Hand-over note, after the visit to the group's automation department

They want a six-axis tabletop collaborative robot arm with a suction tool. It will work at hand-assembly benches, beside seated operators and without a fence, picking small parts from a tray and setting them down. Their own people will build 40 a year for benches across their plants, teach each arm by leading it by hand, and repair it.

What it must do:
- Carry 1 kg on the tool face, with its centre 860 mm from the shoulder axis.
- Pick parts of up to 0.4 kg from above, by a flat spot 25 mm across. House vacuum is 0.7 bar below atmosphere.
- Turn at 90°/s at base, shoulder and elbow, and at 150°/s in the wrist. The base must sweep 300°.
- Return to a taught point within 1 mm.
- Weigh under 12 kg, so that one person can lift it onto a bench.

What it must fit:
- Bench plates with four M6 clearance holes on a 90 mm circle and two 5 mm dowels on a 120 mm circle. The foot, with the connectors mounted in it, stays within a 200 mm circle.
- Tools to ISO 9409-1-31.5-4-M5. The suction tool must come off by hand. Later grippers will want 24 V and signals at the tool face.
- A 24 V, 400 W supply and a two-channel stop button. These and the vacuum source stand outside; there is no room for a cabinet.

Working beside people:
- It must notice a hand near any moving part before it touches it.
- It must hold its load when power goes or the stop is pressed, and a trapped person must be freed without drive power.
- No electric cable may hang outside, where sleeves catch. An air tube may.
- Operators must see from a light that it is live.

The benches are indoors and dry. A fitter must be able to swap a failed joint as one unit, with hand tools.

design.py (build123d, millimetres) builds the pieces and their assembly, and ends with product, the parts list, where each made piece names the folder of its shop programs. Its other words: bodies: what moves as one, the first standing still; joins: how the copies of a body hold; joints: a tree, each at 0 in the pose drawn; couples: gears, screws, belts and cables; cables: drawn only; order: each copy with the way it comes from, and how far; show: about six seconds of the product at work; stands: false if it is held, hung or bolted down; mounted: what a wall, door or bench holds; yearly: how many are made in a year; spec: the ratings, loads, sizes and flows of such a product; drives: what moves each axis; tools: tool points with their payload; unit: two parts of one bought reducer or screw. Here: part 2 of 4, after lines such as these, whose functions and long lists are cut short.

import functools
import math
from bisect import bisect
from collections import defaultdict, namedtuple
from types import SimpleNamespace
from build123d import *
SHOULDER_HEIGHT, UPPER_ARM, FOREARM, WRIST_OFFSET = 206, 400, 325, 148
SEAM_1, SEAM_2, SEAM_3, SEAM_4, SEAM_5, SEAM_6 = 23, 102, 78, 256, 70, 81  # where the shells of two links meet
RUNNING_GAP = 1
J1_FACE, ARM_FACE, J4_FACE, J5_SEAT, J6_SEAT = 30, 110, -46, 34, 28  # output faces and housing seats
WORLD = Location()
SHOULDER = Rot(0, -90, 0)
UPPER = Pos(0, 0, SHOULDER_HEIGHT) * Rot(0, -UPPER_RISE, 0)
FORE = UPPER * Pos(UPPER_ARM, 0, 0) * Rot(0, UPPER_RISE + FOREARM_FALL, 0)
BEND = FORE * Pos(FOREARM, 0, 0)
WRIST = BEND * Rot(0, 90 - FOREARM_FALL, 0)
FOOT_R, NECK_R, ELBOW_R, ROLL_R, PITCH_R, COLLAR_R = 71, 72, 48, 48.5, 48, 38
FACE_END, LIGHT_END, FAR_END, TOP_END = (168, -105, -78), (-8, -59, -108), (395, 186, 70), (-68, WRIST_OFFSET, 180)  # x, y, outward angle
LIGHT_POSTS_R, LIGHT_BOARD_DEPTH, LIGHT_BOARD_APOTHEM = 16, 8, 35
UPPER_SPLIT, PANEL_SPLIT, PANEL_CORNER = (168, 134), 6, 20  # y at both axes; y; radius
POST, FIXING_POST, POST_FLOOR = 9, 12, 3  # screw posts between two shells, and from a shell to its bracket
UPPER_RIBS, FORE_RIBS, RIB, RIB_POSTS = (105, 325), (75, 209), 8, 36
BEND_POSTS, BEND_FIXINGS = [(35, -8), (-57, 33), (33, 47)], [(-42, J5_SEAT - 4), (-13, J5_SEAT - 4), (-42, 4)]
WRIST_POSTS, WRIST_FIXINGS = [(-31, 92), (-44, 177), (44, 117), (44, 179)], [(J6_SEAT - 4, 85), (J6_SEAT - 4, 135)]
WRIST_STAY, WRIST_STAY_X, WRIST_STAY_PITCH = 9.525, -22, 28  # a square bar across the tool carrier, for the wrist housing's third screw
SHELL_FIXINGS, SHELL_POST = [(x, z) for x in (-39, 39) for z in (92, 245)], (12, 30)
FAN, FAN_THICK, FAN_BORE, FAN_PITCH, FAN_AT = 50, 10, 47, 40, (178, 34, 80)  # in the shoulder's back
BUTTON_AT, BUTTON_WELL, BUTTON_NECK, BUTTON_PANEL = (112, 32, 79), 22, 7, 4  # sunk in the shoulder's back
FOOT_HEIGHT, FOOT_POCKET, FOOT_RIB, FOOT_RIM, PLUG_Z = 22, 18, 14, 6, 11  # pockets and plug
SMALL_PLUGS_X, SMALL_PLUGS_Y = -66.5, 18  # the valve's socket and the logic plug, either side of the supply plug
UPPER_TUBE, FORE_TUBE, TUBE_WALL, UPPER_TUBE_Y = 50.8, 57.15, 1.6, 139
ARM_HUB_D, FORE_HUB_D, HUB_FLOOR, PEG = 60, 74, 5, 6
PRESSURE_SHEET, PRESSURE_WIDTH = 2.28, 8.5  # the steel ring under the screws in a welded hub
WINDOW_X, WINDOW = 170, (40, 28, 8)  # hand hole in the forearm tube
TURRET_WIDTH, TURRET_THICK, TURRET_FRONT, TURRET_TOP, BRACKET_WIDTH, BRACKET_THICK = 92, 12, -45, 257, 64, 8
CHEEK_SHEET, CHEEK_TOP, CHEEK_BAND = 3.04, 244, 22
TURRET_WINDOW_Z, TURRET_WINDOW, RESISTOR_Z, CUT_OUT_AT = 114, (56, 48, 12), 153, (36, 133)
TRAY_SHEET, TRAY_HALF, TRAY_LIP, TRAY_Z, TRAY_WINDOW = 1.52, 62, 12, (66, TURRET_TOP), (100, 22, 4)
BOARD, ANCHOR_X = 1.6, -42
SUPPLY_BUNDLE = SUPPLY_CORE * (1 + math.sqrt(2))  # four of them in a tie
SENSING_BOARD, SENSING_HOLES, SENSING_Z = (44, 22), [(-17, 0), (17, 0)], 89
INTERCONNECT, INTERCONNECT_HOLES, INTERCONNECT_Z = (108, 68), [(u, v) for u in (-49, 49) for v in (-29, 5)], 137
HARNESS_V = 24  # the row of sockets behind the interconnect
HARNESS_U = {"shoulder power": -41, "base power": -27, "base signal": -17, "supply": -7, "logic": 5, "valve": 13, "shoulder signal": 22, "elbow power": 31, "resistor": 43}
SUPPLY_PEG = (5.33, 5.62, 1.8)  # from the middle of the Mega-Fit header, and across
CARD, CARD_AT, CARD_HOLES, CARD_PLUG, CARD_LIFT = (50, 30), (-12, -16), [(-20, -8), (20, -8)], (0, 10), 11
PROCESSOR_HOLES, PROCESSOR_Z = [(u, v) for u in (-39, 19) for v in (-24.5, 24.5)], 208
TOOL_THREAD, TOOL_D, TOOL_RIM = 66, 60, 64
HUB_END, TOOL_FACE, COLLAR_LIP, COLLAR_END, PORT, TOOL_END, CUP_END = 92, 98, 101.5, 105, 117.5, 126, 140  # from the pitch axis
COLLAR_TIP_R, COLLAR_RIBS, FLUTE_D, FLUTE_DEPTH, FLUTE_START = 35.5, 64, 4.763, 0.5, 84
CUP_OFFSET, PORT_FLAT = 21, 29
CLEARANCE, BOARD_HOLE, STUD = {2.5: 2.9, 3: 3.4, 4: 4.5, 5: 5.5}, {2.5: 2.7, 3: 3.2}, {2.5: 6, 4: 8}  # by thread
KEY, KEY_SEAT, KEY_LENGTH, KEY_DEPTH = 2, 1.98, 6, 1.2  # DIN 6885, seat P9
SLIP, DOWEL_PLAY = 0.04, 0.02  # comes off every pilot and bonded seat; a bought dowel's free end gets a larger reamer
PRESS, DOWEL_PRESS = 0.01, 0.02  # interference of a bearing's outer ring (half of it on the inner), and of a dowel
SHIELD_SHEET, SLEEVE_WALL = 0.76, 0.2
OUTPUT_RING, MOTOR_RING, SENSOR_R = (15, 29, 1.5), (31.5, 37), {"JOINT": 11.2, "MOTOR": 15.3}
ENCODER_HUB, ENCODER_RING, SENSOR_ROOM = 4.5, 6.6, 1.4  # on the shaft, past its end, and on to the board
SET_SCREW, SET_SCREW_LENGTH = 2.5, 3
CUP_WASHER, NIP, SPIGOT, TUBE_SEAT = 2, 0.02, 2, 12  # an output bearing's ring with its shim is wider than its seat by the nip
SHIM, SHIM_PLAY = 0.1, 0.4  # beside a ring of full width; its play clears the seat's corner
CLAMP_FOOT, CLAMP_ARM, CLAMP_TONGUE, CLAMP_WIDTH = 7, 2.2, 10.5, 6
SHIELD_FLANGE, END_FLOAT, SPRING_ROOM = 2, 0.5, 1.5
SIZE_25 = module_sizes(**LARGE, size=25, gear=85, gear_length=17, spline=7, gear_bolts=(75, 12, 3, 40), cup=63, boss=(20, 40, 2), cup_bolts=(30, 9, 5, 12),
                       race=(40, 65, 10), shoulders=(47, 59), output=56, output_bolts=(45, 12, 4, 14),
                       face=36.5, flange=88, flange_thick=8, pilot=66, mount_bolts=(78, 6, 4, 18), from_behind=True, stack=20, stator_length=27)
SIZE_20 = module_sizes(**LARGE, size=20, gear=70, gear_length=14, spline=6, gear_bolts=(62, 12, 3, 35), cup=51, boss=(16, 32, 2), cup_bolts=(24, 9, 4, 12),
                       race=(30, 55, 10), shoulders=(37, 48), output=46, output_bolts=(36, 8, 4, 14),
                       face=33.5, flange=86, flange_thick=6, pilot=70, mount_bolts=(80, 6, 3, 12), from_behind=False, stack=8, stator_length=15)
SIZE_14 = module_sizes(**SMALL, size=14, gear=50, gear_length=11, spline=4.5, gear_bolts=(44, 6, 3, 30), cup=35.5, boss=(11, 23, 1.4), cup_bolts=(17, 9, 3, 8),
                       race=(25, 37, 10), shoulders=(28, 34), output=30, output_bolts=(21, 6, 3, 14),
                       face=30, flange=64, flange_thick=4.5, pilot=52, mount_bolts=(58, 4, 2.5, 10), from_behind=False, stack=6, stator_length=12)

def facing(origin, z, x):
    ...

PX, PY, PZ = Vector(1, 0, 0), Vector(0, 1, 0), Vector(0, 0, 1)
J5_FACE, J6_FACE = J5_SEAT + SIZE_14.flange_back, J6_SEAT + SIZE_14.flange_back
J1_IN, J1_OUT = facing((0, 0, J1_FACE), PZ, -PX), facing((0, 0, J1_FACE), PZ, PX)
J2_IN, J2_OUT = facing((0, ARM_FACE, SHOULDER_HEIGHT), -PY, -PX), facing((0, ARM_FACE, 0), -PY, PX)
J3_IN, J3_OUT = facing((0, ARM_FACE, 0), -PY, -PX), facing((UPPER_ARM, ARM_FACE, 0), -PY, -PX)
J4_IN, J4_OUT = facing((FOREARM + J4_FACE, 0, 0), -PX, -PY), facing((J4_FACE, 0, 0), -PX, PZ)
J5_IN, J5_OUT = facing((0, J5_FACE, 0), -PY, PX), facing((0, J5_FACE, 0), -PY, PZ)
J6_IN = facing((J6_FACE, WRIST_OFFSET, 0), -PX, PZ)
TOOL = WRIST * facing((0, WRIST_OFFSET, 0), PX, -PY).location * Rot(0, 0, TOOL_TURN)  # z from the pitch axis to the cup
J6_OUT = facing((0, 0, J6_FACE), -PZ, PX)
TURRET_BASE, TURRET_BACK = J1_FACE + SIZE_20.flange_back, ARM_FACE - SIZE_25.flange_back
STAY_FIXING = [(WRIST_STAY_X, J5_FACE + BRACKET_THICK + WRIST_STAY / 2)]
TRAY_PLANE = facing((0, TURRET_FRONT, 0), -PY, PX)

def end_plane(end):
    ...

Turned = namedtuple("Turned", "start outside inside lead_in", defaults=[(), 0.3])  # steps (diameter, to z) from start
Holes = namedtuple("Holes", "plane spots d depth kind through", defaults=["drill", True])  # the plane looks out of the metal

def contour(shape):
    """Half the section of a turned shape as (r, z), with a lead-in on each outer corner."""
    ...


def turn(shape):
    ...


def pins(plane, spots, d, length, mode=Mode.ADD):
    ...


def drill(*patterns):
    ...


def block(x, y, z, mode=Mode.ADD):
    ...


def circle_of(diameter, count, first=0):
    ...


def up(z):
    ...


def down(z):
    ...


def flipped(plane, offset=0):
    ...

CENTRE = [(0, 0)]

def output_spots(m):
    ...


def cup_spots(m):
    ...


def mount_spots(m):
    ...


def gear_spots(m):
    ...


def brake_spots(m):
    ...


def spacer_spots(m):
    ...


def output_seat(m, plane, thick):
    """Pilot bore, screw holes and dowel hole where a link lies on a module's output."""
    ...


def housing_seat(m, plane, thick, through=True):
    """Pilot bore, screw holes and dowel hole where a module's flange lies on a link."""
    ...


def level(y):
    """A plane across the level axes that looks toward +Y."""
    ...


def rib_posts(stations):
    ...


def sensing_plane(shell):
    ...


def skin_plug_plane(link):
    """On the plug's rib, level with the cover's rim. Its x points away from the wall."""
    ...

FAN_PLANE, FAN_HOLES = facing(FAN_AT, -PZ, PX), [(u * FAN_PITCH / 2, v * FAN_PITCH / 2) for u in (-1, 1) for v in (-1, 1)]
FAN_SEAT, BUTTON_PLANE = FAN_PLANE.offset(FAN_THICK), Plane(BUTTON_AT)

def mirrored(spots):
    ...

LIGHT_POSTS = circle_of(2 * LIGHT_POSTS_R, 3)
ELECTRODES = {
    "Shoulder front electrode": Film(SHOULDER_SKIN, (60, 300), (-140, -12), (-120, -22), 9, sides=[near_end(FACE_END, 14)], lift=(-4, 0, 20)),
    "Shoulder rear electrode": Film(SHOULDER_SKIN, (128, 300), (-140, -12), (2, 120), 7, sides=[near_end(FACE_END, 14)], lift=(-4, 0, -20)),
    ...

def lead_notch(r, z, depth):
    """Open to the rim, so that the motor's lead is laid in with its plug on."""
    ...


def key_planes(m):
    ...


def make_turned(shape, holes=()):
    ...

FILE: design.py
def cup_holes(m, z, thick):
    return [Holes(up(z), cup_spots(m), CLEARANCE[m.cup_bolts[2]], thick)]


def cup_washer_shape(m):
    """The cup's screws draw it onto the output bearing's inner ring."""
    return Turned(m.washer_z - NIP, [(m.shoulders[0], m.cup_z)], [(m.boss[0] + 0.1, m.cup_z)])


def make_cup_washer(m):
    return make_turned(cup_washer_shape(m), cup_holes(m, m.cup_z, CUP_WASHER + NIP))


def gear_holes(m, shape):
    return [Holes(down(shape.start), gear_spots(m), CLEARANCE[m.gear_bolts[2]], shape.outside[-1][1] - shape.start)]


def gear_case_shape(m):
    """Centres the output bearing on the circular spline, and leaves the cup room to flex."""
    end = m.spline_z + SPIGOT
    return Turned(m.race_z + SPIGOT, [(m.case, m.spline_z - SPIGOT), (m.gear + 3, end)],
                  [(m.race[1] + SLIP / 2, m.washer_z), (m.shoulders[1], m.cup_z), (m.cup + 3, m.spline_z), (m.gear, end)])


def make_gear_case(m):
    return make_turned(gear_case_shape(m), gear_holes(m, gear_case_shape(m)))


def bearing_cap_shape(m):
    """The gear's screws draw it onto the gear case, and its lip onto the shim of the output bearing's outer ring."""
    end = m.race_z + SPIGOT
    return Turned(m.cap_z, [(m.case, end)], [(m.shoulders[1], m.shim_z + NIP), (m.race[1] + 0.1, end)])


def make_bearing_cap(m):
    return make_turned(bearing_cap_shape(m), gear_holes(m, bearing_cap_shape(m)))


def make_drive_board(m):
    with BuildPart() as board:
        pins(Plane.XY, CENTRE, m.board, BOARD)
        drill(Holes(up(BOARD), CENTRE, m.wire_bore + 0.8, BOARD), Holes(up(BOARD), spacer_spots(m), BOARD_HOLE[2.5], BOARD))
        lead_notch(m.rim_r + 1, 0, BOARD)
    return board.part


def make_lead_clamp(m):
    """Printed. It reaches from two of the board's screws to the bore, where the wires are tied to its tongue, so that no twist gets to their plugs."""
    half, face, feet = CLAMP_WIDTH / 2, m.wire_bore / 2 - 0.7, circle_of(2 * m.spacer_r, 3, 30)[:2]
    x, y = feet[0]
    with BuildPart() as clamp:
        with BuildSketch(up(CLAMP_FOOT)):
            Polygon((half, face), (x, y - 2), (x, y + 2), (0, face + 4), (-x, y + 2), (-x, y - 2), (-half, face), align=None)
        extrude(amount=-CLAMP_ARM)
        pins(Plane.XY, feet, CLAMP_WIDTH, CLAMP_FOOT)
        block((1 - half, half - 1), (face, face + CLAMP_ARM), (CLAMP_FOOT, CLAMP_TONGUE))
        block((-half, half), (face, face + CLAMP_ARM), (CLAMP_TONGUE - 1, CLAMP_TONGUE))
        drill(Holes(up(CLAMP_FOOT), feet, CLEARANCE[2.5], CLAMP_FOOT))
    return clamp.part


# ---------------------------------------------------------------- joint pieces that are bought
def make_ring(bore, outside, width):
    with BuildPart() as ring:
        turn(Turned(0, [(outside, width)], [(bore, width)], 0.2))
    return ring.part


def make_race(bearing, outer):
    bore, outside, width = bearing
    split, play = bore + 0.32 * (outside - bore) + 0.1 * outer, 0.02 * outer
    track = [(split, width / 3 - play), (split + 1.2, 2 * width / 3 + play), (split, width)]
    with BuildPart() as race:
        turn(Turned(0, [(outside, width)], track, 0) if outer else Turned(0, track, [(bore, width)], 0))
        chamfer(race.edges().group_by(Axis.Z)[0] + race.edges().group_by(Axis.Z)[-1], 0.2)
    return race.part


def make_shim(m, ring):
    """An output bearing's rings are sold up to 0.12 under their width. Ring and seat are measured, and the thinnest shim is taken that gives the nip."""
    return make_ring(*m.shims[ring], SHIM)


def make_shaft_seal(m):
    bore, outside, width = m.seal
    with BuildPart() as seal:
        turn(Turned(0, [(outside, width)], [(bore - 0.5, 1), (bore + 1, width)], 0.2))  # the lip is drawn as it is when free
    return seal.part


def make_wave_spring(m):
    """Three waves, 0.8 higher when free and at 720 MPa when fitted."""
    bore, outside, strip, _ = m.spring
    rise = SPRING_ROOM + 0.2 - strip
    rims = [Edge.make_spline([(x, y, rise * math.sin(k * math.pi / 8) ** 2) for k, (x, y) in enumerate(circle_of(d, 24))], periodic=True) for d in (bore, outside)]
    with BuildPart() as spring:
        add(Solid.extrude(Face.make_surface_from_curves(*rims), PZ * strip))
    return spring.part


def keyway(bore, z):
    block((0, bore / 2 + 1), (-KEY / 2, KEY / 2), z, mode=Mode.SUBTRACT)


def set_screw_plane(m):
    """Where the set screw of the motor's encoder ring ends. The ring stops on the shaft's end and carries no load: 0.05 N m will do."""
    return facing((0, -(m.bearing[0] - SLIP) / 2 - SET_SCREW_LENGTH, 2 - ENCODER_HUB), -PY, PX)


def make_set_screw():
    with BuildPart() as screw:
        turn(Turned(-SET_SCREW_LENGTH, [(SET_SCREW, 0)]))
        with BuildSketch():
            RegularPolygon(0.65, 6, major_radius=False)
        extrude(amount=-1.2, mode=Mode.SUBTRACT)
    return screw.part


def make_circular_spline(m):
    ring = Turned(m.spline_z, [(m.gear - SLIP / 2, m.face)], [(m.cup + 0.1, m.face)], 0)
    return make_turned(ring, gear_holes(m, ring))


def make_flexspline(m):
    bore, boss, thick = m.boss
    floor, rim = m.cup_z + thick, m.face - 0.5
    return make_turned(Turned(m.cup_z, [(boss, floor - 0.4), (m.cup, rim)], [(bore, floor), (m.cup - 1, rim)], 0), cup_holes(m, floor, thick))


def make_wave_generator(m):
    """Bored and keyed to order. It is bonded against the motor shaft's shoulder."""
    with BuildPart() as cam:
        turn(Turned(m.spline_z, [(m.cup - 1.1, m.face - 0.5), (m.cam_seat + 6, m.face + 1)], [(m.cam_seat, m.face + 1)]))
        keyway(m.cam_seat, (m.spline_z, m.face + 1))
    return cam.part


def make_stator(m):
    bore, outside = m.stator
    with BuildPart() as stator:
        turn(Turned(m.stator_z, [(outside - SLIP, m.stator_z + m.stator_length)],
                    [(bore + 2, m.rotor_z), (bore, m.rotor_z + m.stack), (bore + 2, m.stator_z + m.stator_length)]))
    return stator.part


def make_rotor(m):
    with BuildPart() as rotor:
        turn(Turned(m.rotor_z, [(m.stator[0] - 1, m.rotor_z + m.stack + 1)], [(m.rotor_seat, m.rotor_z + m.stack + 1)], 0))
        keyway(m.rotor_seat, (m.rotor_z, m.shield_z))
    return rotor.part


def make_brake_body(m):
    outside, length = m.brake
    with BuildPart() as body:
        turn(Turned(0, [m.brake], [(m.bearing[0] + 6, 1.5), (outside - 10, 3.9), (m.bearing[0] + 6, length)], 0))
        drill(Holes(up(length), brake_spots(m), 2.7, length))
    return body.part


def make_brake_disc(m):
    hub = m.bearing[0] + 5
    with BuildPart() as disc:
        turn(Turned(0.5, [(hub, 1.6), (m.brake[0] - 11, 3.8), (hub, 8)], [(m.bearing[0], 8)], 0))
        keyway(m.bearing[0], (0, 8))
    return disc.part

def make_motor_encoder_ring(m):
    shaft = m.bearing[0]
    with BuildPart() as ring:
        turn(Turned(-ENCODER_HUB, [(shaft + 2 * SET_SCREW_LENGTH, -0.6), (MOTOR_RING[1], ENCODER_RING)], [(shaft, 0), (shaft - 1.5, 0.5), (MOTOR_RING[0], ENCODER_RING)], 0))
        drill(Holes(set_screw_plane(m).offset(1), CENTRE, SET_SCREW, SET_SCREW_LENGTH + 2))
    return ring.part


def make_cable_sleeve(m):
    """Lines the bore, and the holes in the link and the drive board."""
    return make_ring(m.wire_bore - 2 * SLEEVE_WALL, m.wire_bore - SLIP, m.sleeve)


def make_o_ring(bore):
    with BuildPart() as ring:
        Torus((bore + 1) / 2, 0.5)
    return ring.part


def make_key():
    with BuildPart() as key:
        with BuildSketch():
            SlotOverall(KEY_LENGTH, KEY)
        extrude(amount=KEY)
    return key.part


def make_dowel(d, length):
    with BuildPart() as dowel:
        turn(Turned(0, [(d, length)]))
    return dowel.part


def make_spacer(d, length, stud):
    """A hexagon spacer, with a stud or tapped right through."""
    with BuildPart() as spacer:
        with BuildSketch():
            RegularPolygon(d / 2 + 1, 6, major_radius=False)
        extrude(amount=length)
        if stud:
            pins(Plane.XY, CENTRE, d, -stud)
        drill(Holes(up(length), CENTRE, d, 3 * d if stud else length))
    return spacer.part


HEADS = {2.2: (4.2, 1.8, 1.5), 2.5: (4.5, 2.5, 2), 2.9: (5.5, 2.4, 2), 3: (5.5, 3, 2.5), 4: (7, 4, 3), 5: (8.5, 5, 4)}  # across, high, socket


def make_screw(d, length):
    across, high, socket = HEADS[d]
    with BuildPart() as screw:
        turn(Turned(-length, [(d, 0), (across, high)], lead_in=0))
        with BuildSketch(up(high)):
            RegularPolygon(socket / 2, 6, major_radius=False)
        extrude(amount=-high / 2, mode=Mode.SUBTRACT)
    return screw.part


# ---------------------------------------------------------------- foot and frames; only the foot's rim shows
FOOT = Turned(0, [(2 * FOOT_R, FOOT_HEIGHT), (62, J1_FACE)], [(50, J1_FACE - HUB_FLOOR), (SIZE_20.output_pilot, J1_FACE)], 0.6)
PLUG_PLANE = facing((1 - FOOT_R, 0, PLUG_Z), -PX, PY)
SUPPLY_CONTACTS, SUPPLY_PLUG_BACK = circle_of(6, 5), -9  # M12 L-coded; the first contact is the earth's
LOGIC_CONTACTS, LOGIC_PLUG_BACK = circle_of(3.4, 3), -7  # M8: stop line, logic, return
VALVE_PLANE, LOGIC_PLANE = (facing((SMALL_PLUGS_X, side * SMALL_PLUGS_Y, PLUG_Z), -PX, PY) for side in (1, -1))
FOOT_HOLES = [*output_seat(SIZE_20, J1_OUT, HUB_FLOOR)[1:],
              Holes(down(0), circle_of(90, 4, 45), 6, 12, "tap", False), Holes(down(0), circle_of(120, 2, 45), 5, 8, "ream", False),  # to the bench
              Holes(PLUG_PLANE.offset(1), CENTRE, 17, 1, "flat", False), Holes(PLUG_PLANE, CENTRE, 12, FOOT_RIM, "tap"),
              *(hole for plane in (VALVE_PLANE, LOGIC_PLANE) for hole in (Holes(plane.offset(4), CENTRE, 14, 4, "flat", False), Holes(plane, CENTRE, 8, FOOT_RIM, "tap")))]


def foot_pockets():
    with BuildSketch() as pockets:
        Circle(FOOT_R - FOOT_RIM)
        Rectangle(60, 60, mode=Mode.SUBTRACT)
        for angle in (45, 135):
            Rectangle(2 * FOOT_R, FOOT_RIB, rotation=angle, mode=Mode.SUBTRACT)
        fillet(pockets.vertices(), 7)
    return pockets.sketch


def foot_channel():
    with BuildSketch() as channel:
        with Locations((-28, 0)):
            SlotOverall(36, 14)
    return channel.sketch


def make_foot():
    with BuildPart() as foot:
        turn(FOOT)
        extrude(foot_pockets(), amount=FOOT_POCKET, mode=Mode.SUBTRACT)
        extrude(foot_channel(), amount=FOOT_POCKET, mode=Mode.SUBTRACT)
        drill(*FOOT_HOLES)
    return foot.part


def make_supply_plug():
    with BuildPart() as plug:
        turn(Turned(SUPPLY_PLUG_BACK, [(12, 0), (16, 4), (12, 15)]))
        drill(Holes(up(15), CENTRE, 10, 9))
        pins(up(6), SUPPLY_CONTACTS, 1.5, 7)
    return plug.part


def make_logic_plug():
    with BuildPart() as plug:
        turn(Turned(LOGIC_PLUG_BACK, [(8, 0), (11, 3), (8, 11)]))
        drill(Holes(up(11), CENTRE, 6, 7))
        pins(up(4), LOGIC_CONTACTS, 1, 6)
    return plug.part


def make_valve_socket():
    with BuildPart() as socket:
        turn(Turned(-7, [(8, 0), (11, 8)]))
        drill(Holes(up(8), circle_of(3.4, 4), 1, 6))
    return socket.part


def make_cable_anchor():
    """Its tie grips the supply's four cores, and keeps the base joint's twist from the plug's contacts."""
    with BuildPart() as anchor:
        block((-9.5, 9.5), (-9.5, 9.5), (0, 3.8))
        with BuildSketch(Plane.YZ):
            with Locations((0, FOOT_POCKET - PLUG_Z)):
                Circle(SUPPLY_BUNDLE / 2 + 1.2)
                Circle(SUPPLY_BUNDLE / 2, mode=Mode.SUBTRACT)
        extrude(amount=1.8, both=True)
    return anchor.part


TRAY_FIXINGS = [(x, TURRET_BASE + TURRET_THICK / 2) for x in (-36, 36)]
STAYS, STAY_LENGTH = [(x, 250) for x in (-24, 24)], TURRET_BACK - TURRET_THICK - TURRET_FRONT  # carry the top of the board tray
TURRET_INSIDE = flipped(level(TURRET_BACK - TURRET_THICK))
RESISTOR_PLANE = facing((0, TURRET_BACK - TURRET_THICK, RESISTOR_Z), -PY, PX)
RESISTOR_HOLES, RESISTOR_LUGS = [(side * 39.7 / 2, side * 21.4 / 2) for side in (-1, 1)], 33
CUT_OUT_PLANE = facing((CUT_OUT_AT[0], TURRET_BACK - TURRET_THICK, CUT_OUT_AT[1]), -PY, PX)
CUT_OUT_HOLES, CUT_OUT_EARS, CUT_OUT_TABS = circle_of(24, 2, 90), 0.5, (5, 18)  # KSD301
# Two cheeks tie the turret's upright to its base. Their screws are given as (y, z).
CHEEK_PLANES = [Plane.YZ.offset(x) for x in (TURRET_WIDTH / 2, -TURRET_WIDTH / 2 - CHEEK_SHEET)]
CHEEK_SCREWS = [*((y, TURRET_BASE + TURRET_THICK / 2) for y in (-26, 10, 46)), *((TURRET_BACK - TURRET_THICK / 2, z) for z in (106, 171, 236))]
TURRET_SIDES = [Holes(facing(PX * side * TURRET_WIDTH / 2, PX * side, PY), [(y, z * side) for y, z in CHEEK_SCREWS], 4, 8.5, "tap", False) for side in (1, -1)]
TURRET_HOLES = [*housing_seat(SIZE_20, J1_IN, TURRET_THICK), *housing_seat(SIZE_25, J2_IN, TURRET_THICK),
                Holes(level(TURRET_BACK), mirrored(SHELL_FIXINGS), 3.4, TURRET_THICK), Holes(level(TURRET_BACK), mirrored(STAYS), 4, TURRET_THICK, "tap"),
                Holes(flipped(RESISTOR_PLANE, -TURRET_THICK), mirrored(RESISTOR_HOLES), 3, TURRET_THICK, "tap"),
                Holes(flipped(CUT_OUT_PLANE, -TURRET_THICK), CUT_OUT_HOLES, 3, TURRET_THICK, "tap"),
                Holes(TRAY_PLANE, TRAY_FIXINGS, 4, 10, "tap", False), *TURRET_SIDES]


def turret_window():
    with BuildSketch(level(TURRET_BACK)) as window:
        with Locations((0, -TURRET_WINDOW_Z)):
            RectangleRounded(*TURRET_WINDOW)
    return window.sketch


def round_leg(plane, length, width, thick):
    """One leg of an angle: round about the plane's origin, and running along its x to the corner."""
    with BuildSketch(plane) as leg:
        SlotCenterPoint((length, 0), (0, 0), width)
        with Locations((length - 200, 0)):
            Rectangle(400, 400, mode=Mode.INTERSECT)
    extrude(leg.sketch, amount=-thick)


def make_turret():
    half = TURRET_WIDTH / 2
    with BuildPart() as turret:
        block((-half, half), (TURRET_FRONT, TURRET_BACK), (TURRET_BASE, TURRET_BASE + TURRET_THICK))
        block((-half, half), (TURRET_BACK - TURRET_THICK, TURRET_BACK), (TURRET_BASE, TURRET_TOP))
        extrude(turret_window(), amount=-TURRET_THICK, mode=Mode.SUBTRACT)
        drill(*TURRET_HOLES)
    return turret.part


def make_turret_cheek():
    front, land = TURRET_FRONT + 1, TURRET_THICK + 4
    toe, tip = (front, TURRET_BASE + land), (TURRET_BACK - land, CHEEK_TOP)
    slope = math.atan2(tip[1] - toe[1], tip[0] - toe[0])
    y, z = TURRET_BACK - CHEEK_BAND, TURRET_BASE + CHEEK_BAND
    window = y - front - (z - toe[1]) / math.tan(slope) - CHEEK_BAND / math.sin(slope)
    with BuildPart() as cheek:
        with BuildSketch() as outline:
            Polygon((front, TURRET_BASE), (TURRET_BACK, TURRET_BASE), (TURRET_BACK, CHEEK_TOP), tip, toe, align=None)
            Polygon((y - window, z), (y, z), (y, z + window * math.tan(slope)), align=None, mode=Mode.SUBTRACT)
            fillet(outline.vertices(), 5)
        extrude(amount=CHEEK_SHEET)
        drill(Holes(up(CHEEK_SHEET), CHEEK_SCREWS, CLEARANCE[4], CHEEK_SHEET))
    return cheek.part


ARM_HUB_LENGTH = 2 * (UPPER_TUBE_Y - ARM_FACE)
ARM_HUB = Turned(-ARM_HUB_LENGTH, [(ARM_HUB_D, 0)], [(ARM_HUB_D - 6, -HUB_FLOOR), (SIZE_25.output_pilot, 0)], 0.5)


def arm_hub_holes(m):
    return [*output_seat(m, Plane.XY, HUB_FLOOR), Holes(facing((ARM_HUB_D / 2, 0, -ARM_HUB_LENGTH / 2), PX, PZ), CENTRE, 28, 8, "mill")]


def make_arm_hub(m):
    return make_turned(ARM_HUB, arm_hub_holes(m))


def make_pressure_ring(m):
    """Spreads each screw's 4 kN to under 60 MPa on the floor that the weld has softened.
    With friction of 0.15 the shoulder's hub then carries 162 N m, and the elbow's 86."""
    with BuildPart() as ring:
        with BuildSketch():
            Circle((m.output_bolts[0] + PRESSURE_WIDTH) / 2)
            Circle((m.output_bolts[0] - PRESSURE_WIDTH) / 2 - 1, mode=Mode.SUBTRACT)
        extrude(amount=PRESSURE_SHEET)
        drill(output_seat(m, up(PRESSURE_SHEET), PRESSURE_SHEET)[1])
    return ring.part


def peg_holes(stations, tube):
    return Holes(flipped(level(-tube / 2)), [(x, 0) for x in stations], PEG, 3)


def make_upper_arm_tube():
    with BuildPart() as tube:
        pins(Plane.YZ, CENTRE, UPPER_TUBE, UPPER_ARM)
        pins(Plane.YZ, CENTRE, UPPER_TUBE - 2 * TUBE_WALL, UPPER_ARM, Mode.SUBTRACT)
        drill(Holes(level(UPPER_TUBE), [(0, 0), (UPPER_ARM, 0)], ARM_HUB_D, 2 * UPPER_TUBE), peg_holes(UPPER_RIBS, UPPER_TUBE))
    return tube.part


FORE_SEAT, FORE_HUB_END = 9, ARM_FACE + 32
FORE_HUB = Turned(SIZE_20.flange_back, [(SIZE_20.flange, SIZE_20.flange_back + FORE_SEAT + 2), (FORE_HUB_D, FORE_HUB_END)],
                  [(SIZE_20.pilot, SIZE_20.flange_back + FORE_SEAT), (FORE_HUB_D - 6, FORE_HUB_END)], 0.5)
FORE_HUB_HOLES = [Holes(down(FORE_HUB.start), CENTRE, SIZE_20.pilot, FORE_SEAT - 0.5, "bore"), *housing_seat(SIZE_20, Plane.XY, 7, False)[1:],
                  Holes(facing((-FORE_HUB_D / 2, 0, ARM_FACE), -PX, PZ), CENTRE, 42, 12, "mill")]


def make_forearm_hub():
    with BuildPart() as hub:
        turn(FORE_HUB)
        drill(*FORE_HUB_HOLES)
    return hub.part


ROLL_SEAT = SIZE_14.flange_back + 10
FORE_TUBE_END = FOREARM + J4_FACE - ROLL_SEAT
ROLL_FLANGE = Turned(SIZE_14.flange_back, [(SIZE_14.flange, ROLL_SEAT + 18)], [(SIZE_14.pilot, ROLL_SEAT), (FORE_TUBE + 0.25, ROLL_SEAT + 18)], 0.5)
ROLL_FLANGE_HOLES = housing_seat(SIZE_14, Plane.XY, 6.5, False)[1:]


def hand_hole():
    with BuildSketch(level(FORE_TUBE / 2)) as window:
        with Locations((WINDOW_X, 0)):
            RectangleRounded(*WINDOW)
    return window.sketch


def make_forearm_tube():
    with BuildPart() as tube:
        pins(Plane.YZ, CENTRE, FORE_TUBE, FORE_TUBE_END)
        pins(Plane.YZ, CENTRE, FORE_TUBE - 2 * TUBE_WALL, FORE_TUBE_END, Mode.SUBTRACT)
        drill(Holes(level(FORE_TUBE), CENTRE, FORE_HUB_D, 2 * FORE_TUBE), peg_holes(FORE_RIBS, FORE_TUBE))
        extrude(hand_hole(), amount=-8, mode=Mode.SUBTRACT)
    return tube.part


def make_roll_flange():
    with BuildPart() as flange:
        turn(ROLL_FLANGE)
        drill(*ROLL_FLANGE_HOLES)
    return flange.part


def fixing_holes(fixings):
    return Holes(down(-BRACKET_WIDTH / 2), mirrored(fixings), 3, 6, "tap", False)


def bracket_holes(output, housing, fixings):
    return [*output_seat(SIZE_14, output, BRACKET_THICK), *housing_seat(SIZE_14, housing, BRACKET_THICK), fixing_holes(fixings)]


STAY_SCREWS = [(WRIST_STAY_X, side * WRIST_STAY_PITCH / 2) for side in (-1, 1)]
STAY_SEAT = level(J5_FACE + BRACKET_THICK)
STAY_HOLES = [Holes(STAY_SEAT.offset(WRIST_STAY), STAY_SCREWS, CLEARANCE[3], WRIST_STAY), fixing_holes(STAY_FIXING)]
WRIST_BRACKET_HOLES = bracket_holes(J4_OUT, J5_IN, BEND_FIXINGS)
CARRIER_HOLES = [*bracket_holes(J5_OUT, J6_IN, WRIST_FIXINGS), Holes(flipped(level(J5_FACE)), mirrored(STAY_SCREWS), 3, BRACKET_THICK, "tap")]


def make_wrist_bracket():
    with BuildPart() as bracket:
        round_leg(facing(J4_OUT.origin, -PX, PY), J5_SEAT, BRACKET_WIDTH, BRACKET_THICK)
        round_leg(facing((0, J5_SEAT, 0), PY, -PX), -J4_FACE, BRACKET_WIDTH, BRACKET_THICK)
        drill(*WRIST_BRACKET_HOLES)
    return bracket.part


def make_tool_carrier():
    with BuildPart() as carrier:
        round_leg(facing(J5_OUT.origin, -PY, PX), J6_SEAT, BRACKET_WIDTH, BRACKET_THICK)
        round_leg(facing((J6_SEAT, WRIST_OFFSET, 0), PX, -PY), WRIST_OFFSET - J5_FACE, BRACKET_WIDTH, BRACKET_THICK)
        drill(*CARRIER_HOLES)
    return carrier.part


def make_wrist_stay():
    with BuildPart() as stay:
        with Locations(*STAY_FIXING):
            Box(WRIST_STAY, WRIST_STAY, BRACKET_WIDTH)
        drill(*STAY_HOLES)
    return stay.part


# ---------------------------------------------------------------- boards in the shoulder and links
STANDOFF = 8
CARD_SPACERS = [(u + CARD_AT[0], v + CARD_AT[1]) for u, v in CARD_HOLES]
SENSING_PLANE, INTERCONNECT_PLANE, PROCESSOR_PLANE = (facing((0, TURRET_FRONT - STANDOFF, z), -PY, PX) for z in (SENSING_Z, INTERCONNECT_Z, PROCESSOR_Z))
TRAY_STANDOFFS = {2.5: [(u, v + z) for holes, z in ((SENSING_HOLES, SENSING_Z), (PROCESSOR_HOLES, PROCESSOR_Z)) for u, v in holes],
                  3: [(u, v + INTERCONNECT_Z) for u, v in INTERCONNECT_HOLES]}  # by thread


def tray_cutouts():
    with BuildSketch() as cutouts:
        with Locations((0, INTERCONNECT_Z + HARNESS_V)):
            RectangleRounded(*TRAY_WINDOW)
        with Locations(*TRAY_STANDOFFS[2.5], *TRAY_STANDOFFS[3]):
            Circle(2.1)
        with Locations(*TRAY_FIXINGS, *STAYS):
            Circle(CLEARANCE[4] / 2)
    return cutouts.sketch


def make_board_tray():
    with BuildPart() as tray:
        block((-TRAY_HALF, TRAY_HALF), TRAY_Z, (0, TRAY_LIP))
        block((TRAY_SHEET - TRAY_HALF, TRAY_HALF - TRAY_SHEET), TRAY_Z, (TRAY_SHEET, TRAY_LIP), mode=Mode.SUBTRACT)
        fillet(tray.edges().filter_by(Axis.Y).group_by(Axis.Z)[1], TRAY_SHEET)
        fillet(tray.edges().filter_by(Axis.Y).group_by(Axis.Z)[0], 2 * TRAY_SHEET)
        extrude(tray_cutouts(), amount=TRAY_SHEET, mode=Mode.SUBTRACT)
    return tray.part


def make_board(size, holes, screw=3):
    with BuildPart() as board:
        with BuildSketch():
            RectangleRounded(*size, 2)
        extrude(amount=BOARD)
        drill(Holes(up(BOARD), holes, BOARD_HOLE[screw], BOARD))
    return board.part


def make_interconnect():
    u, v, peg = SUPPLY_PEG
    with BuildPart() as board:
        add(make_board(INTERCONNECT, INTERCONNECT_HOLES + CARD_SPACERS))
        drill(Holes(up(BOARD), [(HARNESS_U["supply"] + u, HARNESS_V + v)], peg, BOARD))
    return board.part


def make_light_board():
    with BuildPart() as board:
        with BuildSketch():
            RegularPolygon(LIGHT_BOARD_APOTHEM, 6, major_radius=False, rotation=30)
        extrude(amount=BOARD)
        drill(Holes(up(BOARD), LIGHT_POSTS, BOARD_HOLE[2.5], BOARD))
    return board.part


def make_processor():
    with BuildPart() as module:
        add(make_board((85, 56), PROCESSOR_HOLES, 2.5))
        block((-22, 2), (-10, 14), (BOARD, 4))
        with Locations((-10, 2, 8)):
            with GridLocations(4.4, 0, 6, 1):
                Box(1.5, 24, 8)
        with Locations((33, 0, BOARD + 7)):
            with GridLocations(0, 18, 1, 3):
                Box(18, 14, 14)
        block((-34, 14), (-27, -22), (BOARD, 10))
    return module.part


def make_brake_resistor():
    with BuildPart() as resistor:
        block((-24.5, 24.5), (-7.5, 7.5), (0, 15))
        for side in (-1, 1):
            block((side * 15, side * 24.5), (0, side * 14.5), (0, 2))
        pins(Plane.YZ.offset(-RESISTOR_LUGS), [(0, 8)], 2, 2 * RESISTOR_LUGS)
        drill(Holes(up(2), RESISTOR_HOLES, 3.2, 2))
    return resistor.part


def make_cut_out():
    apart, high = CUT_OUT_TABS
    with BuildPart() as cut_out:
        with BuildSketch():
            SlotOverall(31, 9, rotation=90)
        extrude(amount=CUT_OUT_EARS)
        pins(Plane.XY, CENTRE, 16, 11)
        for v in (-apart, apart):
            block((-3.15, 3.15), (v - 0.4, v + 0.4), (11, high))
        drill(Holes(up(CUT_OUT_EARS), CUT_OUT_HOLES, 3.2, CUT_OUT_EARS))
    return cut_out.part


def make_fan():
    with BuildPart() as fan:
        with BuildSketch():
            RectangleRounded(FAN, FAN, 4)
            Circle(FAN_BORE / 2, mode=Mode.SUBTRACT)
            Circle(12)
        extrude(amount=FAN_THICK)
        with BuildSketch(up(FAN_THICK)):
            for angle in (0, 90):
                Rectangle(FAN, 3, rotation=angle)
        extrude(amount=-2)
        drill(Holes(up(FAN_THICK), FAN_HOLES, 3.3, FAN_THICK))
    return fan.part


def make_release_button():
    with BuildPart() as button:
        turn(Turned(-14, [(9.5, -BUTTON_PANEL), (BUTTON_NECK, 3), (4, 8)], lead_in=0))
        block((-3, 3), (-0.3, 0.3), (-19, -14))
    return button.part


def make_button_nut():
    with BuildPart() as nut:
        with BuildSketch():
            RegularPolygon(5, 6, major_radius=False)
            Circle(BUTTON_NECK / 2, mode=Mode.SUBTRACT)
        extrude(amount=1.8)
    return nut.part


def make_card_socket():
    with BuildPart() as socket:
        block((-10.4, 10.4), (-2.5, 2.5), (0, 8.5))
        with Locations((0, 0, 5.5)):
            with GridLocations(2.54, 2.54, 8, 2):
                Box(0.7, 0.7, 6.5, mode=Mode.SUBTRACT)
    return socket.part


def make_card_header():
    with BuildPart() as header:
        block((-10.2, 10.2), (-2.5, 2.5), (8.5, CARD_LIFT))
        with Locations((0, 0, 5.5)):
            with GridLocations(2.54, 2.54, 8, 2):
                Box(0.64, 0.64, 6)
    return header.part


# ---------------------------------------------------------------- tool end
TOOL_BORE, TOOL_SPIGOT, TOOL_BOARD, TOOL_BOARD_LIFT = 51, 3, 49, 1
FLANGE_SPOTS, TOOL_BOARD_SPOTS, TOOL_PIN = circle_of(57, 4, 45), circle_of(42, 2, 90), [(-15.75, 0)]
TOOL_HUB = Turned(J6_FACE, [(TOOL_BORE + 3, HUB_END - 9), (TOOL_THREAD, HUB_END)], [(SIZE_14.output_pilot, J6_FACE + HUB_FLOOR), (TOOL_BORE, HUB_END)], 0.6)
TOOL_HUB_HOLES = [*output_seat(SIZE_14, J6_OUT, HUB_FLOOR)[1:], Holes(up(HUB_END), FLANGE_SPOTS, 2.5, 9, "tap")]
TOOL_FLANGE = Turned(HUB_END - TOOL_SPIGOT, [(TOOL_BORE - SLIP, HUB_END), (TOOL_RIM, TOOL_FACE)], [(20, TOOL_FACE)], 0.5)
TOOL_FLANGE_HOLES = [Holes(up(TOOL_FACE), circle_of(31.5, 4, 45), 5, 9, "tap"), Holes(up(TOOL_FACE), TOOL_PIN, 5, 9, "ream"),  # ISO 9409-1-31.5-4-M5
                     Holes(up(TOOL_FACE), FLANGE_SPOTS, CLEARANCE[2.5], TOOL_FACE - HUB_END), Holes(up(TOOL_FACE), FLANGE_SPOTS, 5, 3, "flat", False),
                     Holes(up(TOOL_FACE), TOOL_BOARD_SPOTS, 2.5, 9, "tap")]
COLLAR = Turned(SEAM_6 + RUNNING_GAP, [(2 * COLLAR_R, COLLAR_END)],
                [(TOOL_THREAD, HUB_END + 1), (TOOL_THREAD + 0.4, HUB_END + 5), (TOOL_RIM + 0.4, COLLAR_LIP), (TOOL_D + 0.4, COLLAR_END)])
TOOL_BODY = Turned(TOOL_FACE - 3, [(19.9, TOOL_FACE), (TOOL_RIM, COLLAR_LIP), (TOOL_D, TOOL_END)], lead_in=0.5)
TOOL_EDGE = 4
PORT_PLANE = facing((PORT_FLAT, 0, PORT), PX, PZ)
TOOL_BODY_HOLES = [Holes(down(TOOL_FACE), TOOL_PIN, 5 - DOWEL_PRESS, 7, "ream", False),
                   Holes(down(TOOL_FACE), circle_of(39, 2, 60) + circle_of(39, 2, 120), 17, 22, "flat", False),  # they lighten it
                   Holes(up(TOOL_END), [(CUP_OFFSET, 0)], 5, TOOL_END - PORT, "tap", False),
                   Holes(PORT_PLANE.offset(1), CENTRE, 11, 1, "flat", False), Holes(PORT_PLANE, CENTRE, 5, 5.5, "tap", False)]


def make_tool_hub():
    with BuildPart() as hub:
        turn(TOOL_HUB)
        drill(*TOOL_HUB_HOLES)
    return hub.part


def make_tool_flange():
    with BuildPart() as flange:
        turn(TOOL_FLANGE)
        drill(*TOOL_FLANGE_HOLES)
    return flange.part


def make_tool_board():
    with BuildPart() as board:
        pins(Plane.XY, CENTRE, TOOL_BOARD, BOARD)
        drill(Holes(up(BOARD), TOOL_BOARD_SPOTS, BOARD_HOLE[2.5], BOARD))
    return board.part


def make_tool_contacts():
    with BuildPart() as contacts:
        block((-4, 4), (-2.5, 2.5), (0, 3))
        pins(up(3), [(u, v) for u in (-2.54, 0, 2.54) for v in (-1.27, 1.27)], 1, 2.5)
    return contacts.part


def collar_radius(z):
    return COLLAR_R + (COLLAR_TIP_R - COLLAR_R) * (z - FLUTE_START) / (COLLAR_END - FLUTE_START)


def make_collar():
    with BuildPart() as flute:
        for z in (FLUTE_START, COLLAR_END + 1):
            with BuildSketch(Plane((collar_radius(z) + FLUTE_D / 2 - FLUTE_DEPTH, 0, z))):
                Circle(FLUTE_D / 2)
        loft()
    with BuildPart() as collar:
        turn(COLLAR)
        with BuildSketch(Plane.XZ):
            Polygon((COLLAR_R, FLUTE_START), (COLLAR_R, COLLAR_END), (COLLAR_TIP_R, COLLAR_END), align=None)
        revolve(axis=Axis.Z, mode=Mode.SUBTRACT)
        with PolarLocations(0, COLLAR_RIBS):
            add(flute.part, mode=Mode.SUBTRACT)
    return collar.part


def make_tool_body():
    with BuildPart() as body:
        pins(up(TOOL_BODY.start), CENTRE, TOOL_D, TOOL_END - TOOL_BODY.start)
        fillet(body.edges().sort_by(Axis.Z)[-1], TOOL_EDGE)
        pins(up(TOOL_BODY.start), CENTRE, TOOL_RIM, COLLAR_END - TOOL_BODY.start)
        with BuildSketch(Plane.XZ):
            Polygon(*contour(TOOL_BODY), align=None)
        revolve(axis=Axis.Z, mode=Mode.INTERSECT)
        drill(*TOOL_BODY_HOLES)
    return body.part


def make_suction_cup():
    high = CUP_END - TOOL_END
    with BuildPart() as cup:
        with BuildSketch(Plane.XZ) as profile:
            Polygon((1.2, -5), (2.5, -5), (2.5, 0), (6, 0), (6, 3), (10.5, 6), (6.5, 9.5), (9.5, high - 0.6), (9.5, high), (8.6, high),
                    (4.8, 9.5), (7.5, 6), (4.5, 4), (1.2, 4), align=None)
            fillet(profile.vertices().sort_by(Axis.X)[-1], 1.2)
        revolve(axis=Axis.Z)
    return cup.part


def make_air_fitting():
    with BuildPart() as fitting:
        turn(Turned(-4, [(5, 0), (10, 11), (8, 12.5), (11.5, 14)], [(2.5, 3), (6, 14)]))
    return fitting.part


def make_tube_clip():
    with BuildPart() as clip:
        block((-9.5, 9.5), (-9.5, 9.5), (0, 2))
        block((-6, 6), (-5, 7), (2, 9.5))
        block((-6, 6), (-3.2, 7), (2, 8), mode=Mode.SUBTRACT)
    return clip.part


# ---------------------------------------------------------------- where each copy goes, what holds it, and in which order
PLACES, JOINS = defaultdict(list), []
BODIES = {link: [] for link in ("base", "shoulder", "upper arm", "forearm", "wrist bend", "wrist", "tool")}
SHELL_SCREW = "Tapping screw 2.9x9.5"

# Metric screws and studs go in with medium thread locker, the air fitting and the cup on their sealing rings; neither is listed
# Wave generators and encoder hubs are bonded with medium retaining compound, and come off with a puller; the gear cases lie on liquid gasket


def place(piece, body, location, *joins):
    PLACES[piece].append(location)
    name = f"{piece}-{len(PLACES[piece])}"
    BODIES.setdefault(body, []).append(name)
    JOINS.extend([name, other, kind] for other, kind in joins)
    return name


def pattern(piece, body, frame, plane, spots, *joins):
    return [place(piece, body, frame * plane.location * Pos(u, v), *joins) for u, v in spots]


def bolt(bolts):
    return f"Screw M{bolts[2]}x{bolts[3]}"


def spot(frame, *point):
    return (frame * Pos(*point)).position


def way(frame, direction):
    return spot(frame, *direction) - frame.position


def listed(vector):
    return [round(v, 5) for v in vector]


def put(copies, frame, direction, travel):
    return {"put": [copies] if isinstance(copies, str) else copies, "from": listed(way(frame, direction)), "travel": travel}


def group(name, *steps):
    return {"group": name, "steps": list(steps)}


def joint_module(name, m, fixed, at, turned, out, ratio=100):
    """One joint, built aside. Its housing lies at `at` on the link `fixed`, its output at `out` on the link `turned`."""
    spin, gear = f"{name} rotor", f"{m.size}" if ratio == 100 else f"{m.size} fast"
    main, thin = m.bearing_names
    brake, shaft_end = at * Pos(0, 0, m.brake_z), at * Pos(0, 0, m.shaft_end)
    *clamped, plain = spacer_spots(m)

    def bearing(kind, z, seat, seat_body, shaft, shaft_body):
        """A ring without a seat or shaft named slides in its place."""
        return [place(f"Bearing {kind} {ring}", body, at * Pos(0, 0, z), *([(holder, "press")] if holder else []))
                for ring, holder, body in (("outer", seat, seat_body), ("inner", shaft, shaft_body))]

    housing = place(f"Housing {m.size}", fixed, at)
    seal = place(f"Shaft seal {m.family}", fixed, at * Pos(0, 0, m.seal_z), (housing, "press"))
    stator = place(f"Stator {m.size}", fixed, at, (housing, "glue"))
    shaft = place(f"Motor shaft {m.size}", spin, at)
    keys = [place("Key", spin, at * plane.location, (shaft, "press")) for plane in key_planes(m)]
    rotor = place(f"Rotor {m.size}", spin, at, (shaft, "glue"))
    shield = place(f"End shield {m.family}", fixed, at * Pos(0, 0, m.shield_z))
    plate = place(f"Shield plate {m.family}", fixed, at * Pos(0, 0, m.shield_z - SHIELD_SHEET), (shield, "glue"))
    cam, cup = place(f"Wave generator {gear}", spin, at, (shaft, "glue")), place(f"Flexspline {gear}", turned, out)
    output = place(f"Output shaft {m.size}", turned, out)
    tube = place(f"Wire tube {m.size}", turned, out, (output, "glue"))
    races = [place(f"Output bearing {m.size} outer", fixed, at * Pos(0, 0, m.race_z)), place(f"Output bearing {m.size} inner", turned, out * Pos(0, 0, m.race_z), (output, "press"))]
    shims = [place(f"Inner shim {m.size}", turned, out * Pos(0, 0, m.shim_z)), place(f"Outer shim {m.size}", fixed, at * Pos(0, 0, m.shim_z))]
    hub = place(f"Encoder hub {m.family}", turned, shaft_end, (tube, "glue"))
    steps = [
        {"put": [housing]}, put(bearing(main, m.bearing_z, housing, fixed, shaft, spin), at, PZ, 50), put(stator, at, PZ, 40),
        group(f"{name} shaft", {"put": [shaft]}, put(keys[1], at, PX, 10), put(rotor, at, PZ, 65),
              put(bearing(main, m.rear_z, None, fixed, shaft, spin), at, PZ, 35), put(bearing(thin, m.tube_bearing_z, shaft, spin, None, turned), at, PZ, 10)),
        put(f"@{name} shaft", at, PZ, 75), put(seal, at, -PZ, 25),  # a sleeve through the seal's empty seat backs the front bearing while the shaft is pressed in
        put(place(f"Wave spring {m.family}", fixed, at * Pos(0, 0, m.rear_z + m.bearing[2])), at, PZ, 30),
        group(f"{name} shield", {"put": [shield]}, put(plate, at, -PZ, 10)), put(f"@{name} shield", at, PZ, 40),
        put(pattern(f"Board spacer {m.family}", fixed, at, up(m.brake_z), spacer_spots(m)), at, PZ, 40),
        put(keys[2], at, PX, 40), put([place(f"Brake {m.family}", fixed, brake), place(f"Brake disc {m.family}", spin, brake)], at, PZ, 35),
        put(pattern(bolt(m.brake_bolts), fixed, at, up(m.brake_z + m.brake[1]), brake_spots(m)), at, PZ, 35),
        put(place(f"Motor encoder ring {m.family}", spin, shaft_end), at, PZ, 20), put(place("Set screw", spin, shaft_end * set_screw_plane(m).location), at, -PY, 30),
        {"put": [keys[0]], "path": [listed(way(at, PX * 2)), listed(way(at, PZ * -20))]}, put(cam, at, -PZ, 20),
        put(place(f"O-ring {m.size}", fixed, at * Pos(0, 0, m.face + 0.4)), at, -PZ, 20), put(place(f"Circular spline {gear}", fixed, at), at, -PZ, 20),
        group(f"{name} output", {"put": [output]},
              put(place(f"Dowel {m.dowel[0]}", turned, out * Pos(m.output_bolts[0] / 2, 0, 0.2 - HUB_FLOOR), (output, "press")), at, -PZ, 15),
              put(shims[0], at, PZ, 20), put(races, at, PZ, 20), put(place(f"Gear case {m.size}", fixed, at), at, PZ, 20), put(place(f"Cup washer {m.size}", turned, out), at, PZ, 20),
              put(cup, at, PZ, 20), put(pattern(bolt(m.cup_bolts), turned, out, up(m.cup_z + m.boss[2]), cup_spots(m)), at, PZ, 30), put(tube, at, PZ, 35)),
        put(f"@{name} output", at, -PZ, m.board_z + 10), put(shims[1], at, -PZ, 20), put(place(f"Bearing cap {m.size}", fixed, at), at, -PZ, 20),
        put(pattern(bolt(m.gear_bolts), fixed, at, down(m.cap_z), gear_spots(m)), at, -PZ, 50),
        group(f"{name} encoder", {"put": [hub]}, put(place("Output encoder ring", turned, at * Pos(0, 0, m.ring_face - OUTPUT_RING[2]), (hub, "glue")), at, PZ, 10)),
        put(f"@{name} encoder", at, PZ, 15),
        put(place(f"Cable sleeve {m.size}", turned, out * Pos(0, 0, -m.sleeve_out), (output, "glue")), at, PZ, m.board_z + 10),
        put(place(f"Drive board {m.family}", fixed, at * Pos(0, 0, m.board_z)), at, PZ, 25),
        put(pattern("Screw M2.5x6", fixed, at, up(m.board_top), [plain]), at, PZ, 20),
        put(place(f"Lead clamp {m.family}", fixed, at * Pos(0, 0, m.board_top) * Rot(0, 0, 60)), at, PZ, 20),
        put(pattern("Screw M2.5x14", fixed, at, up(m.board_top + CLAMP_FOOT), clamped), at, PZ, 20)]
    return SimpleNamespace(name=name, m=m, fixed=fixed, at=at, turned=turned, out=out, ratio=ratio,
                           motor=[stator, rotor], mesh=[cam, cup], built=group(name, *steps))


def mount(j, seat):
    """A module goes into its seat, over a dowel, and is screwed down."""
    m = j.m
    dowel = place(f"Dowel {m.dowel[0]}", j.fixed, j.at * Pos(m.mount_bolts[0] / 2, 0, m.flange_back - m.dowel_out), (seat, "press"))
    heads = up(m.flange_back + TURRET_THICK) if m.from_behind else down(m.flange_front)
    return [put(dowel, j.at, -PZ, 15), j.built, put(f"@{j.name}", j.at, -PZ, m.board_z),
            put(pattern(bolt(m.mount_bolts), j.fixed, j.at, heads, mount_spots(m)), j.at, heads.z_dir, 100)]


def couple(j, thick, screw=None):
    """The screws that hold a link on a module's output."""
    return put(pattern(screw or bolt(j.m.output_bolts), j.turned, j.out, down(-thick), output_spots(j.m)), j.out, -PZ, 140)


def couple_hub(j):
    thick = HUB_FLOOR + PRESSURE_SHEET
    return [put(place(f"Pressure ring {j.m.size}", j.turned, j.out * Pos(0, 0, -thick)), j.out, -PZ, 140), couple(j, thick)]


J1 = joint_module("base", SIZE_20, "shoulder", J1_IN.location, "base", J1_OUT.location)
J2 = joint_module("shoulder", SIZE_25, "shoulder", J2_IN.location, "upper arm", UPPER * J2_OUT.location)
J3 = joint_module("elbow", SIZE_20, "forearm", FORE * J3_IN.location, "upper arm", UPPER * J3_OUT.location)
J4 = joint_module("forearm roll", SIZE_14, "forearm", FORE * J4_IN.location, "wrist bend", BEND * J4_OUT.location)
J5 = joint_module("wrist pitch", SIZE_14, "wrist bend", BEND * J5_IN.location, "wrist", WRIST * J5_OUT.location)
J6 = joint_module("tool roll", SIZE_14, "wrist", WRIST * J6_IN.location, "tool", TOOL * J6_OUT.location, ratio=50)
MODULES = [J1, J2, J3, J4, J5, J6]


def electrodes(link, frame, shell, direction, *names):
    pieces = [f"{link.capitalize()} {name} electrode" for name in names]
    return [{"put": [place(piece, link, frame, (shell, "glue"))], "path": [listed(way(frame, leg)) for leg in (ELECTRODES[piece].lift, tuple(direction * 150)) if leg]}
            for piece in pieces]


def pads(link, frame, cover, stations, y):
    return put(pattern(f"{link.capitalize()} pad", link, frame, Plane.XY, [(x, y) for x in stations], (cover, "glue")), frame, -PY, 60)


def sensing_board(link, frame, shell=None):
    plane = sensing_plane(shell or link)
    return [put(place("Sensing board", link, frame * plane.location), frame, plane.z_dir, 80),
            put(pattern("Tapping screw 2.2x6.5", link, frame, plane.offset(BOARD), SENSING_HOLES), frame, plane.z_dir, 80)]


def board_on_tray(piece, plane, holes, screw=3):
    name = place(piece, "shoulder", plane.location)
    return name, put(pattern(f"Screw M{screw}x6", "shoulder", WORLD, plane.offset(BOARD), holes), WORLD, -PY, 40)


def cheek(plane, side):
    out = side.plane.z_dir
    return [put(place("Turret cheek", "shoulder", plane.location), WORLD, out, 40),
            put(pattern("Screw M4x10", "shoulder", WORLD, side.plane.offset(CHEEK_SHEET), side.spots), WORLD, out, 40)]


def shoulder_steps():
    turret, foot, shell = place("Turret", "shoulder", WORLD), place("Foot", "base", WORLD), place("Shoulder shell", "shoulder", SHOULDER)
    tray = place("Board tray", "shoulder", TRAY_PLANE.location)
    card_plane = facing(INTERCONNECT_PLANE.from_local_coords((*CARD_AT, BOARD)), -PY, PX)
    sensing, sensing_screws = board_on_tray("Sensing board", SENSING_PLANE, SENSING_HOLES, 2.5)
    processor, processor_screws = board_on_tray("Processor", PROCESSOR_PLANE, PROCESSOR_HOLES, 2.5)
    interconnect, interconnect_screws = board_on_tray("Interconnect", INTERCONNECT_PLANE, INTERCONNECT_HOLES)
    card, card_screws = board_on_tray("Control card", card_plane.offset(CARD_LIFT), CARD_HOLES)
    plug = card_plane.location * Pos(*CARD_PLUG)
    return [
        group("pedestal", {"put": [turret]}, put(place("Brake resistor", "shoulder", RESISTOR_PLANE.location), WORLD, -PY, 120),
              put(pattern("Screw M3x8", "shoulder", WORLD, RESISTOR_PLANE.offset(2), RESISTOR_HOLES), WORLD, -PY, 120),
              put(place("Thermal cut-out", "shoulder", CUT_OUT_PLANE.location), WORLD, -PY, 120),
              put(pattern("Screw M3x6", "shoulder", WORLD, CUT_OUT_PLANE.offset(CUT_OUT_EARS), CUT_OUT_HOLES), WORLD, -PY, 120),
              *mount(J1, turret), put(foot, WORLD, -PZ, 20), couple(J1, HUB_FLOOR, "Screw M4x12"),
              put([place(piece, "base", plane.location) for piece, plane in (("Supply plug", PLUG_PLANE), ("Logic plug", LOGIC_PLANE), ("Valve socket", VALVE_PLANE))], WORLD, -PX, 20),
              put(pattern("Cable anchor", "base", WORLD, down(FOOT_POCKET), [(ANCHOR_X, 0)], (foot, "glue")), WORLD, -PZ, 25)),
        {"put": ["@pedestal"]}, *mount(J2, turret),
        *(step for plane, side in zip(CHEEK_PLANES, TURRET_SIDES) for step in cheek(plane, side)),
        group("shoulder back", {"put": [shell]}, *electrodes("shoulder", SHOULDER, shell, -PY, "flank", "side"),
              *(put(place(piece, "shoulder", SHOULDER * BUTTON_PLANE.location), SHOULDER, side, 20) for piece, side in (("Release button", -PZ), ("Button nut", PZ)))),
        put("@shoulder back", WORLD, PY, 140),
        put(pattern("Tapping screw 2.9x19", "shoulder", WORLD, TURRET_INSIDE, SHELL_FIXINGS), WORLD, -PY, 150),
        put(place("Fan", "shoulder", SHOULDER * FAN_PLANE.location), SHOULDER, PZ, 40), put(place("Fan hatch", "shoulder", SHOULDER), SHOULDER, PZ, 30),
        put(pattern("Tapping screw 2.9x19", "shoulder", SHOULDER, flipped(FAN_PLANE, -POST_FLOOR), FAN_HOLES), SHOULDER, PZ, 40),
        put(pattern("Tray stay", "shoulder", WORLD, TURRET_INSIDE, STAYS), WORLD, -PY, 120),
        group("controller", {"put": [tray]},
              *(put(pattern(f"Standoff M{d}", "shoulder", WORLD, TRAY_PLANE, spots, (tray, "press")), WORLD, PY, 15) for d, spots in TRAY_STANDOFFS.items()),
              put(sensing, WORLD, -PY, 30), sensing_screws, put(processor, WORLD, -PY, 30), processor_screws,
              group("interconnect", {"put": [interconnect]}, put(place("Card socket", "shoulder", plug, (interconnect, "solder")), WORLD, -PY, 20),
                    put(pattern("Card spacer", "shoulder", WORLD, card_plane, CARD_HOLES), WORLD, -PY, 20),
                    put(pattern("Screw M3x6", "shoulder", WORLD, flipped(card_plane, -BOARD), mirrored(CARD_HOLES)), WORLD, PY, 20)),
              put("@interconnect", WORLD, -PY, 40), interconnect_screws,
              group("card", {"put": [card]}, put(place("Card header", "shoulder", plug, (card, "solder")), WORLD, PY, 20)),
              put("@card", WORLD, -PY, 40), card_screws),
        put("@controller", WORLD, -PY, 60), put(pattern("Screw M4x8", "shoulder", WORLD, TRAY_PLANE.offset(TRAY_SHEET), TRAY_FIXINGS + STAYS), WORLD, -PY, 60)]


def quarters(half):
    return [f"{half} {end} {side}" for end in ("root", "elbow") for side in ("top", "bottom")]


def upper_arm_steps():
    link = "upper arm"
    tube = place("Upper arm tube", link, UPPER * Pos(0, UPPER_TUBE_Y, 0))
    hubs = [place(f"Arm hub {j.m.size}", link, j.out, (tube, "weld")) for j in (J2, J3)]  # TIG, in a jig
    shell = place("Upper arm shell", link, UPPER)
    return [
        group("upper arm link", {"put": [tube]}, put(hubs[0], UPPER, -PX, 40), put(hubs[1], UPPER, PX, 40),
              group("upper arm skin", {"put": [shell]}, *electrodes(link, UPPER, shell, PY, *quarters("inner")), *sensing_board(link, UPPER, "upper arm shell")),
              put("@upper arm skin", UPPER, -PY, 90)),
        put("@upper arm link", UPPER, PY, 60), *couple_hub(J2)]


def forearm_steps():
    link, cap_frame = "forearm", FORE * end_plane(LIGHT_END).location
    tube = place("Forearm tube", link, FORE)
    hub, flange = place("Forearm hub", link, J3.at, (tube, "weld")), place("Roll flange", link, J4.at, (tube, "glue"))  # TIG; epoxy, cured in a jig
    shell, panel = place("Forearm shell", link, FORE), place("Forearm panel", link, FORE)
    cap = place("Light cap", link, cap_frame, (shell, "snap"))
    return [
        group("forearm link", {"put": [tube]}, put(hub, FORE, -PX, 40), put(flange, FORE, PX, 30), *mount(J3, hub), *mount(J4, flange),
              group("forearm skin", {"put": [shell]}, *electrodes(link, FORE, shell, PY, "top", "bottom", "elbow")),
              put("@forearm skin", FORE, -PY, 130),
              group("panel", {"put": [panel]}, *electrodes(link, FORE, panel, -PY, "inner"), *sensing_board(link, FORE), pads(link, FORE, panel, FORE_RIBS, 0)),
              put("@panel", FORE, PY, 130), put(pattern(SHELL_SCREW, link, FORE, level(PANEL_SPLIT + POST_FLOOR), rib_posts(FORE_RIBS)), FORE, PY, 130)),
        put("@forearm link", FORE, -PY, 60), *couple_hub(J3),
        group("light", {"put": [cap]}, put(place("Diffuser", link, cap_frame, (cap, "glue")), cap_frame, -PZ, 25),
              put(place("Light board", link, cap_frame * Pos(0, 0, -LIGHT_BOARD_DEPTH - BOARD)), cap_frame, -PZ, 25),
              put(pattern("Tapping screw 2.2x6.5", link, cap_frame, down(-LIGHT_BOARD_DEPTH - BOARD), LIGHT_POSTS), cap_frame, -PZ, 25)),
        put("@light", cap_frame, PZ, 30)]


def wrist_shell_steps(piece, link, frame, posts, fixings, films):
    cover, half = place(f"{piece} cover", link, frame), place(piece, link, frame)
    return [group(f"{link} cover", {"put": [cover]}, *electrodes(link, frame, cover, PZ, films[0]), *sensing_board(link, frame),
                  put(place("Skin plug", link, frame * skin_plug_plane(link).location, (cover, "glue")), frame, PZ, 20)),
            put(f"@{link} cover", frame, -PZ, 70),
            put(pattern("Screw M3x8", link, frame, down(-BRACKET_WIDTH / 2 - POST_FLOOR), mirrored(fixings)), frame, -PZ, 40),
            group(f"{link} skin", {"put": [half]}, *electrodes(link, frame, half, -PZ, films[1])),
            put(f"@{link} skin", frame, PZ, 70), put(pattern(SHELL_SCREW, link, frame, down(-POST_FLOOR), mirrored(posts)), frame, -PZ, 70)]
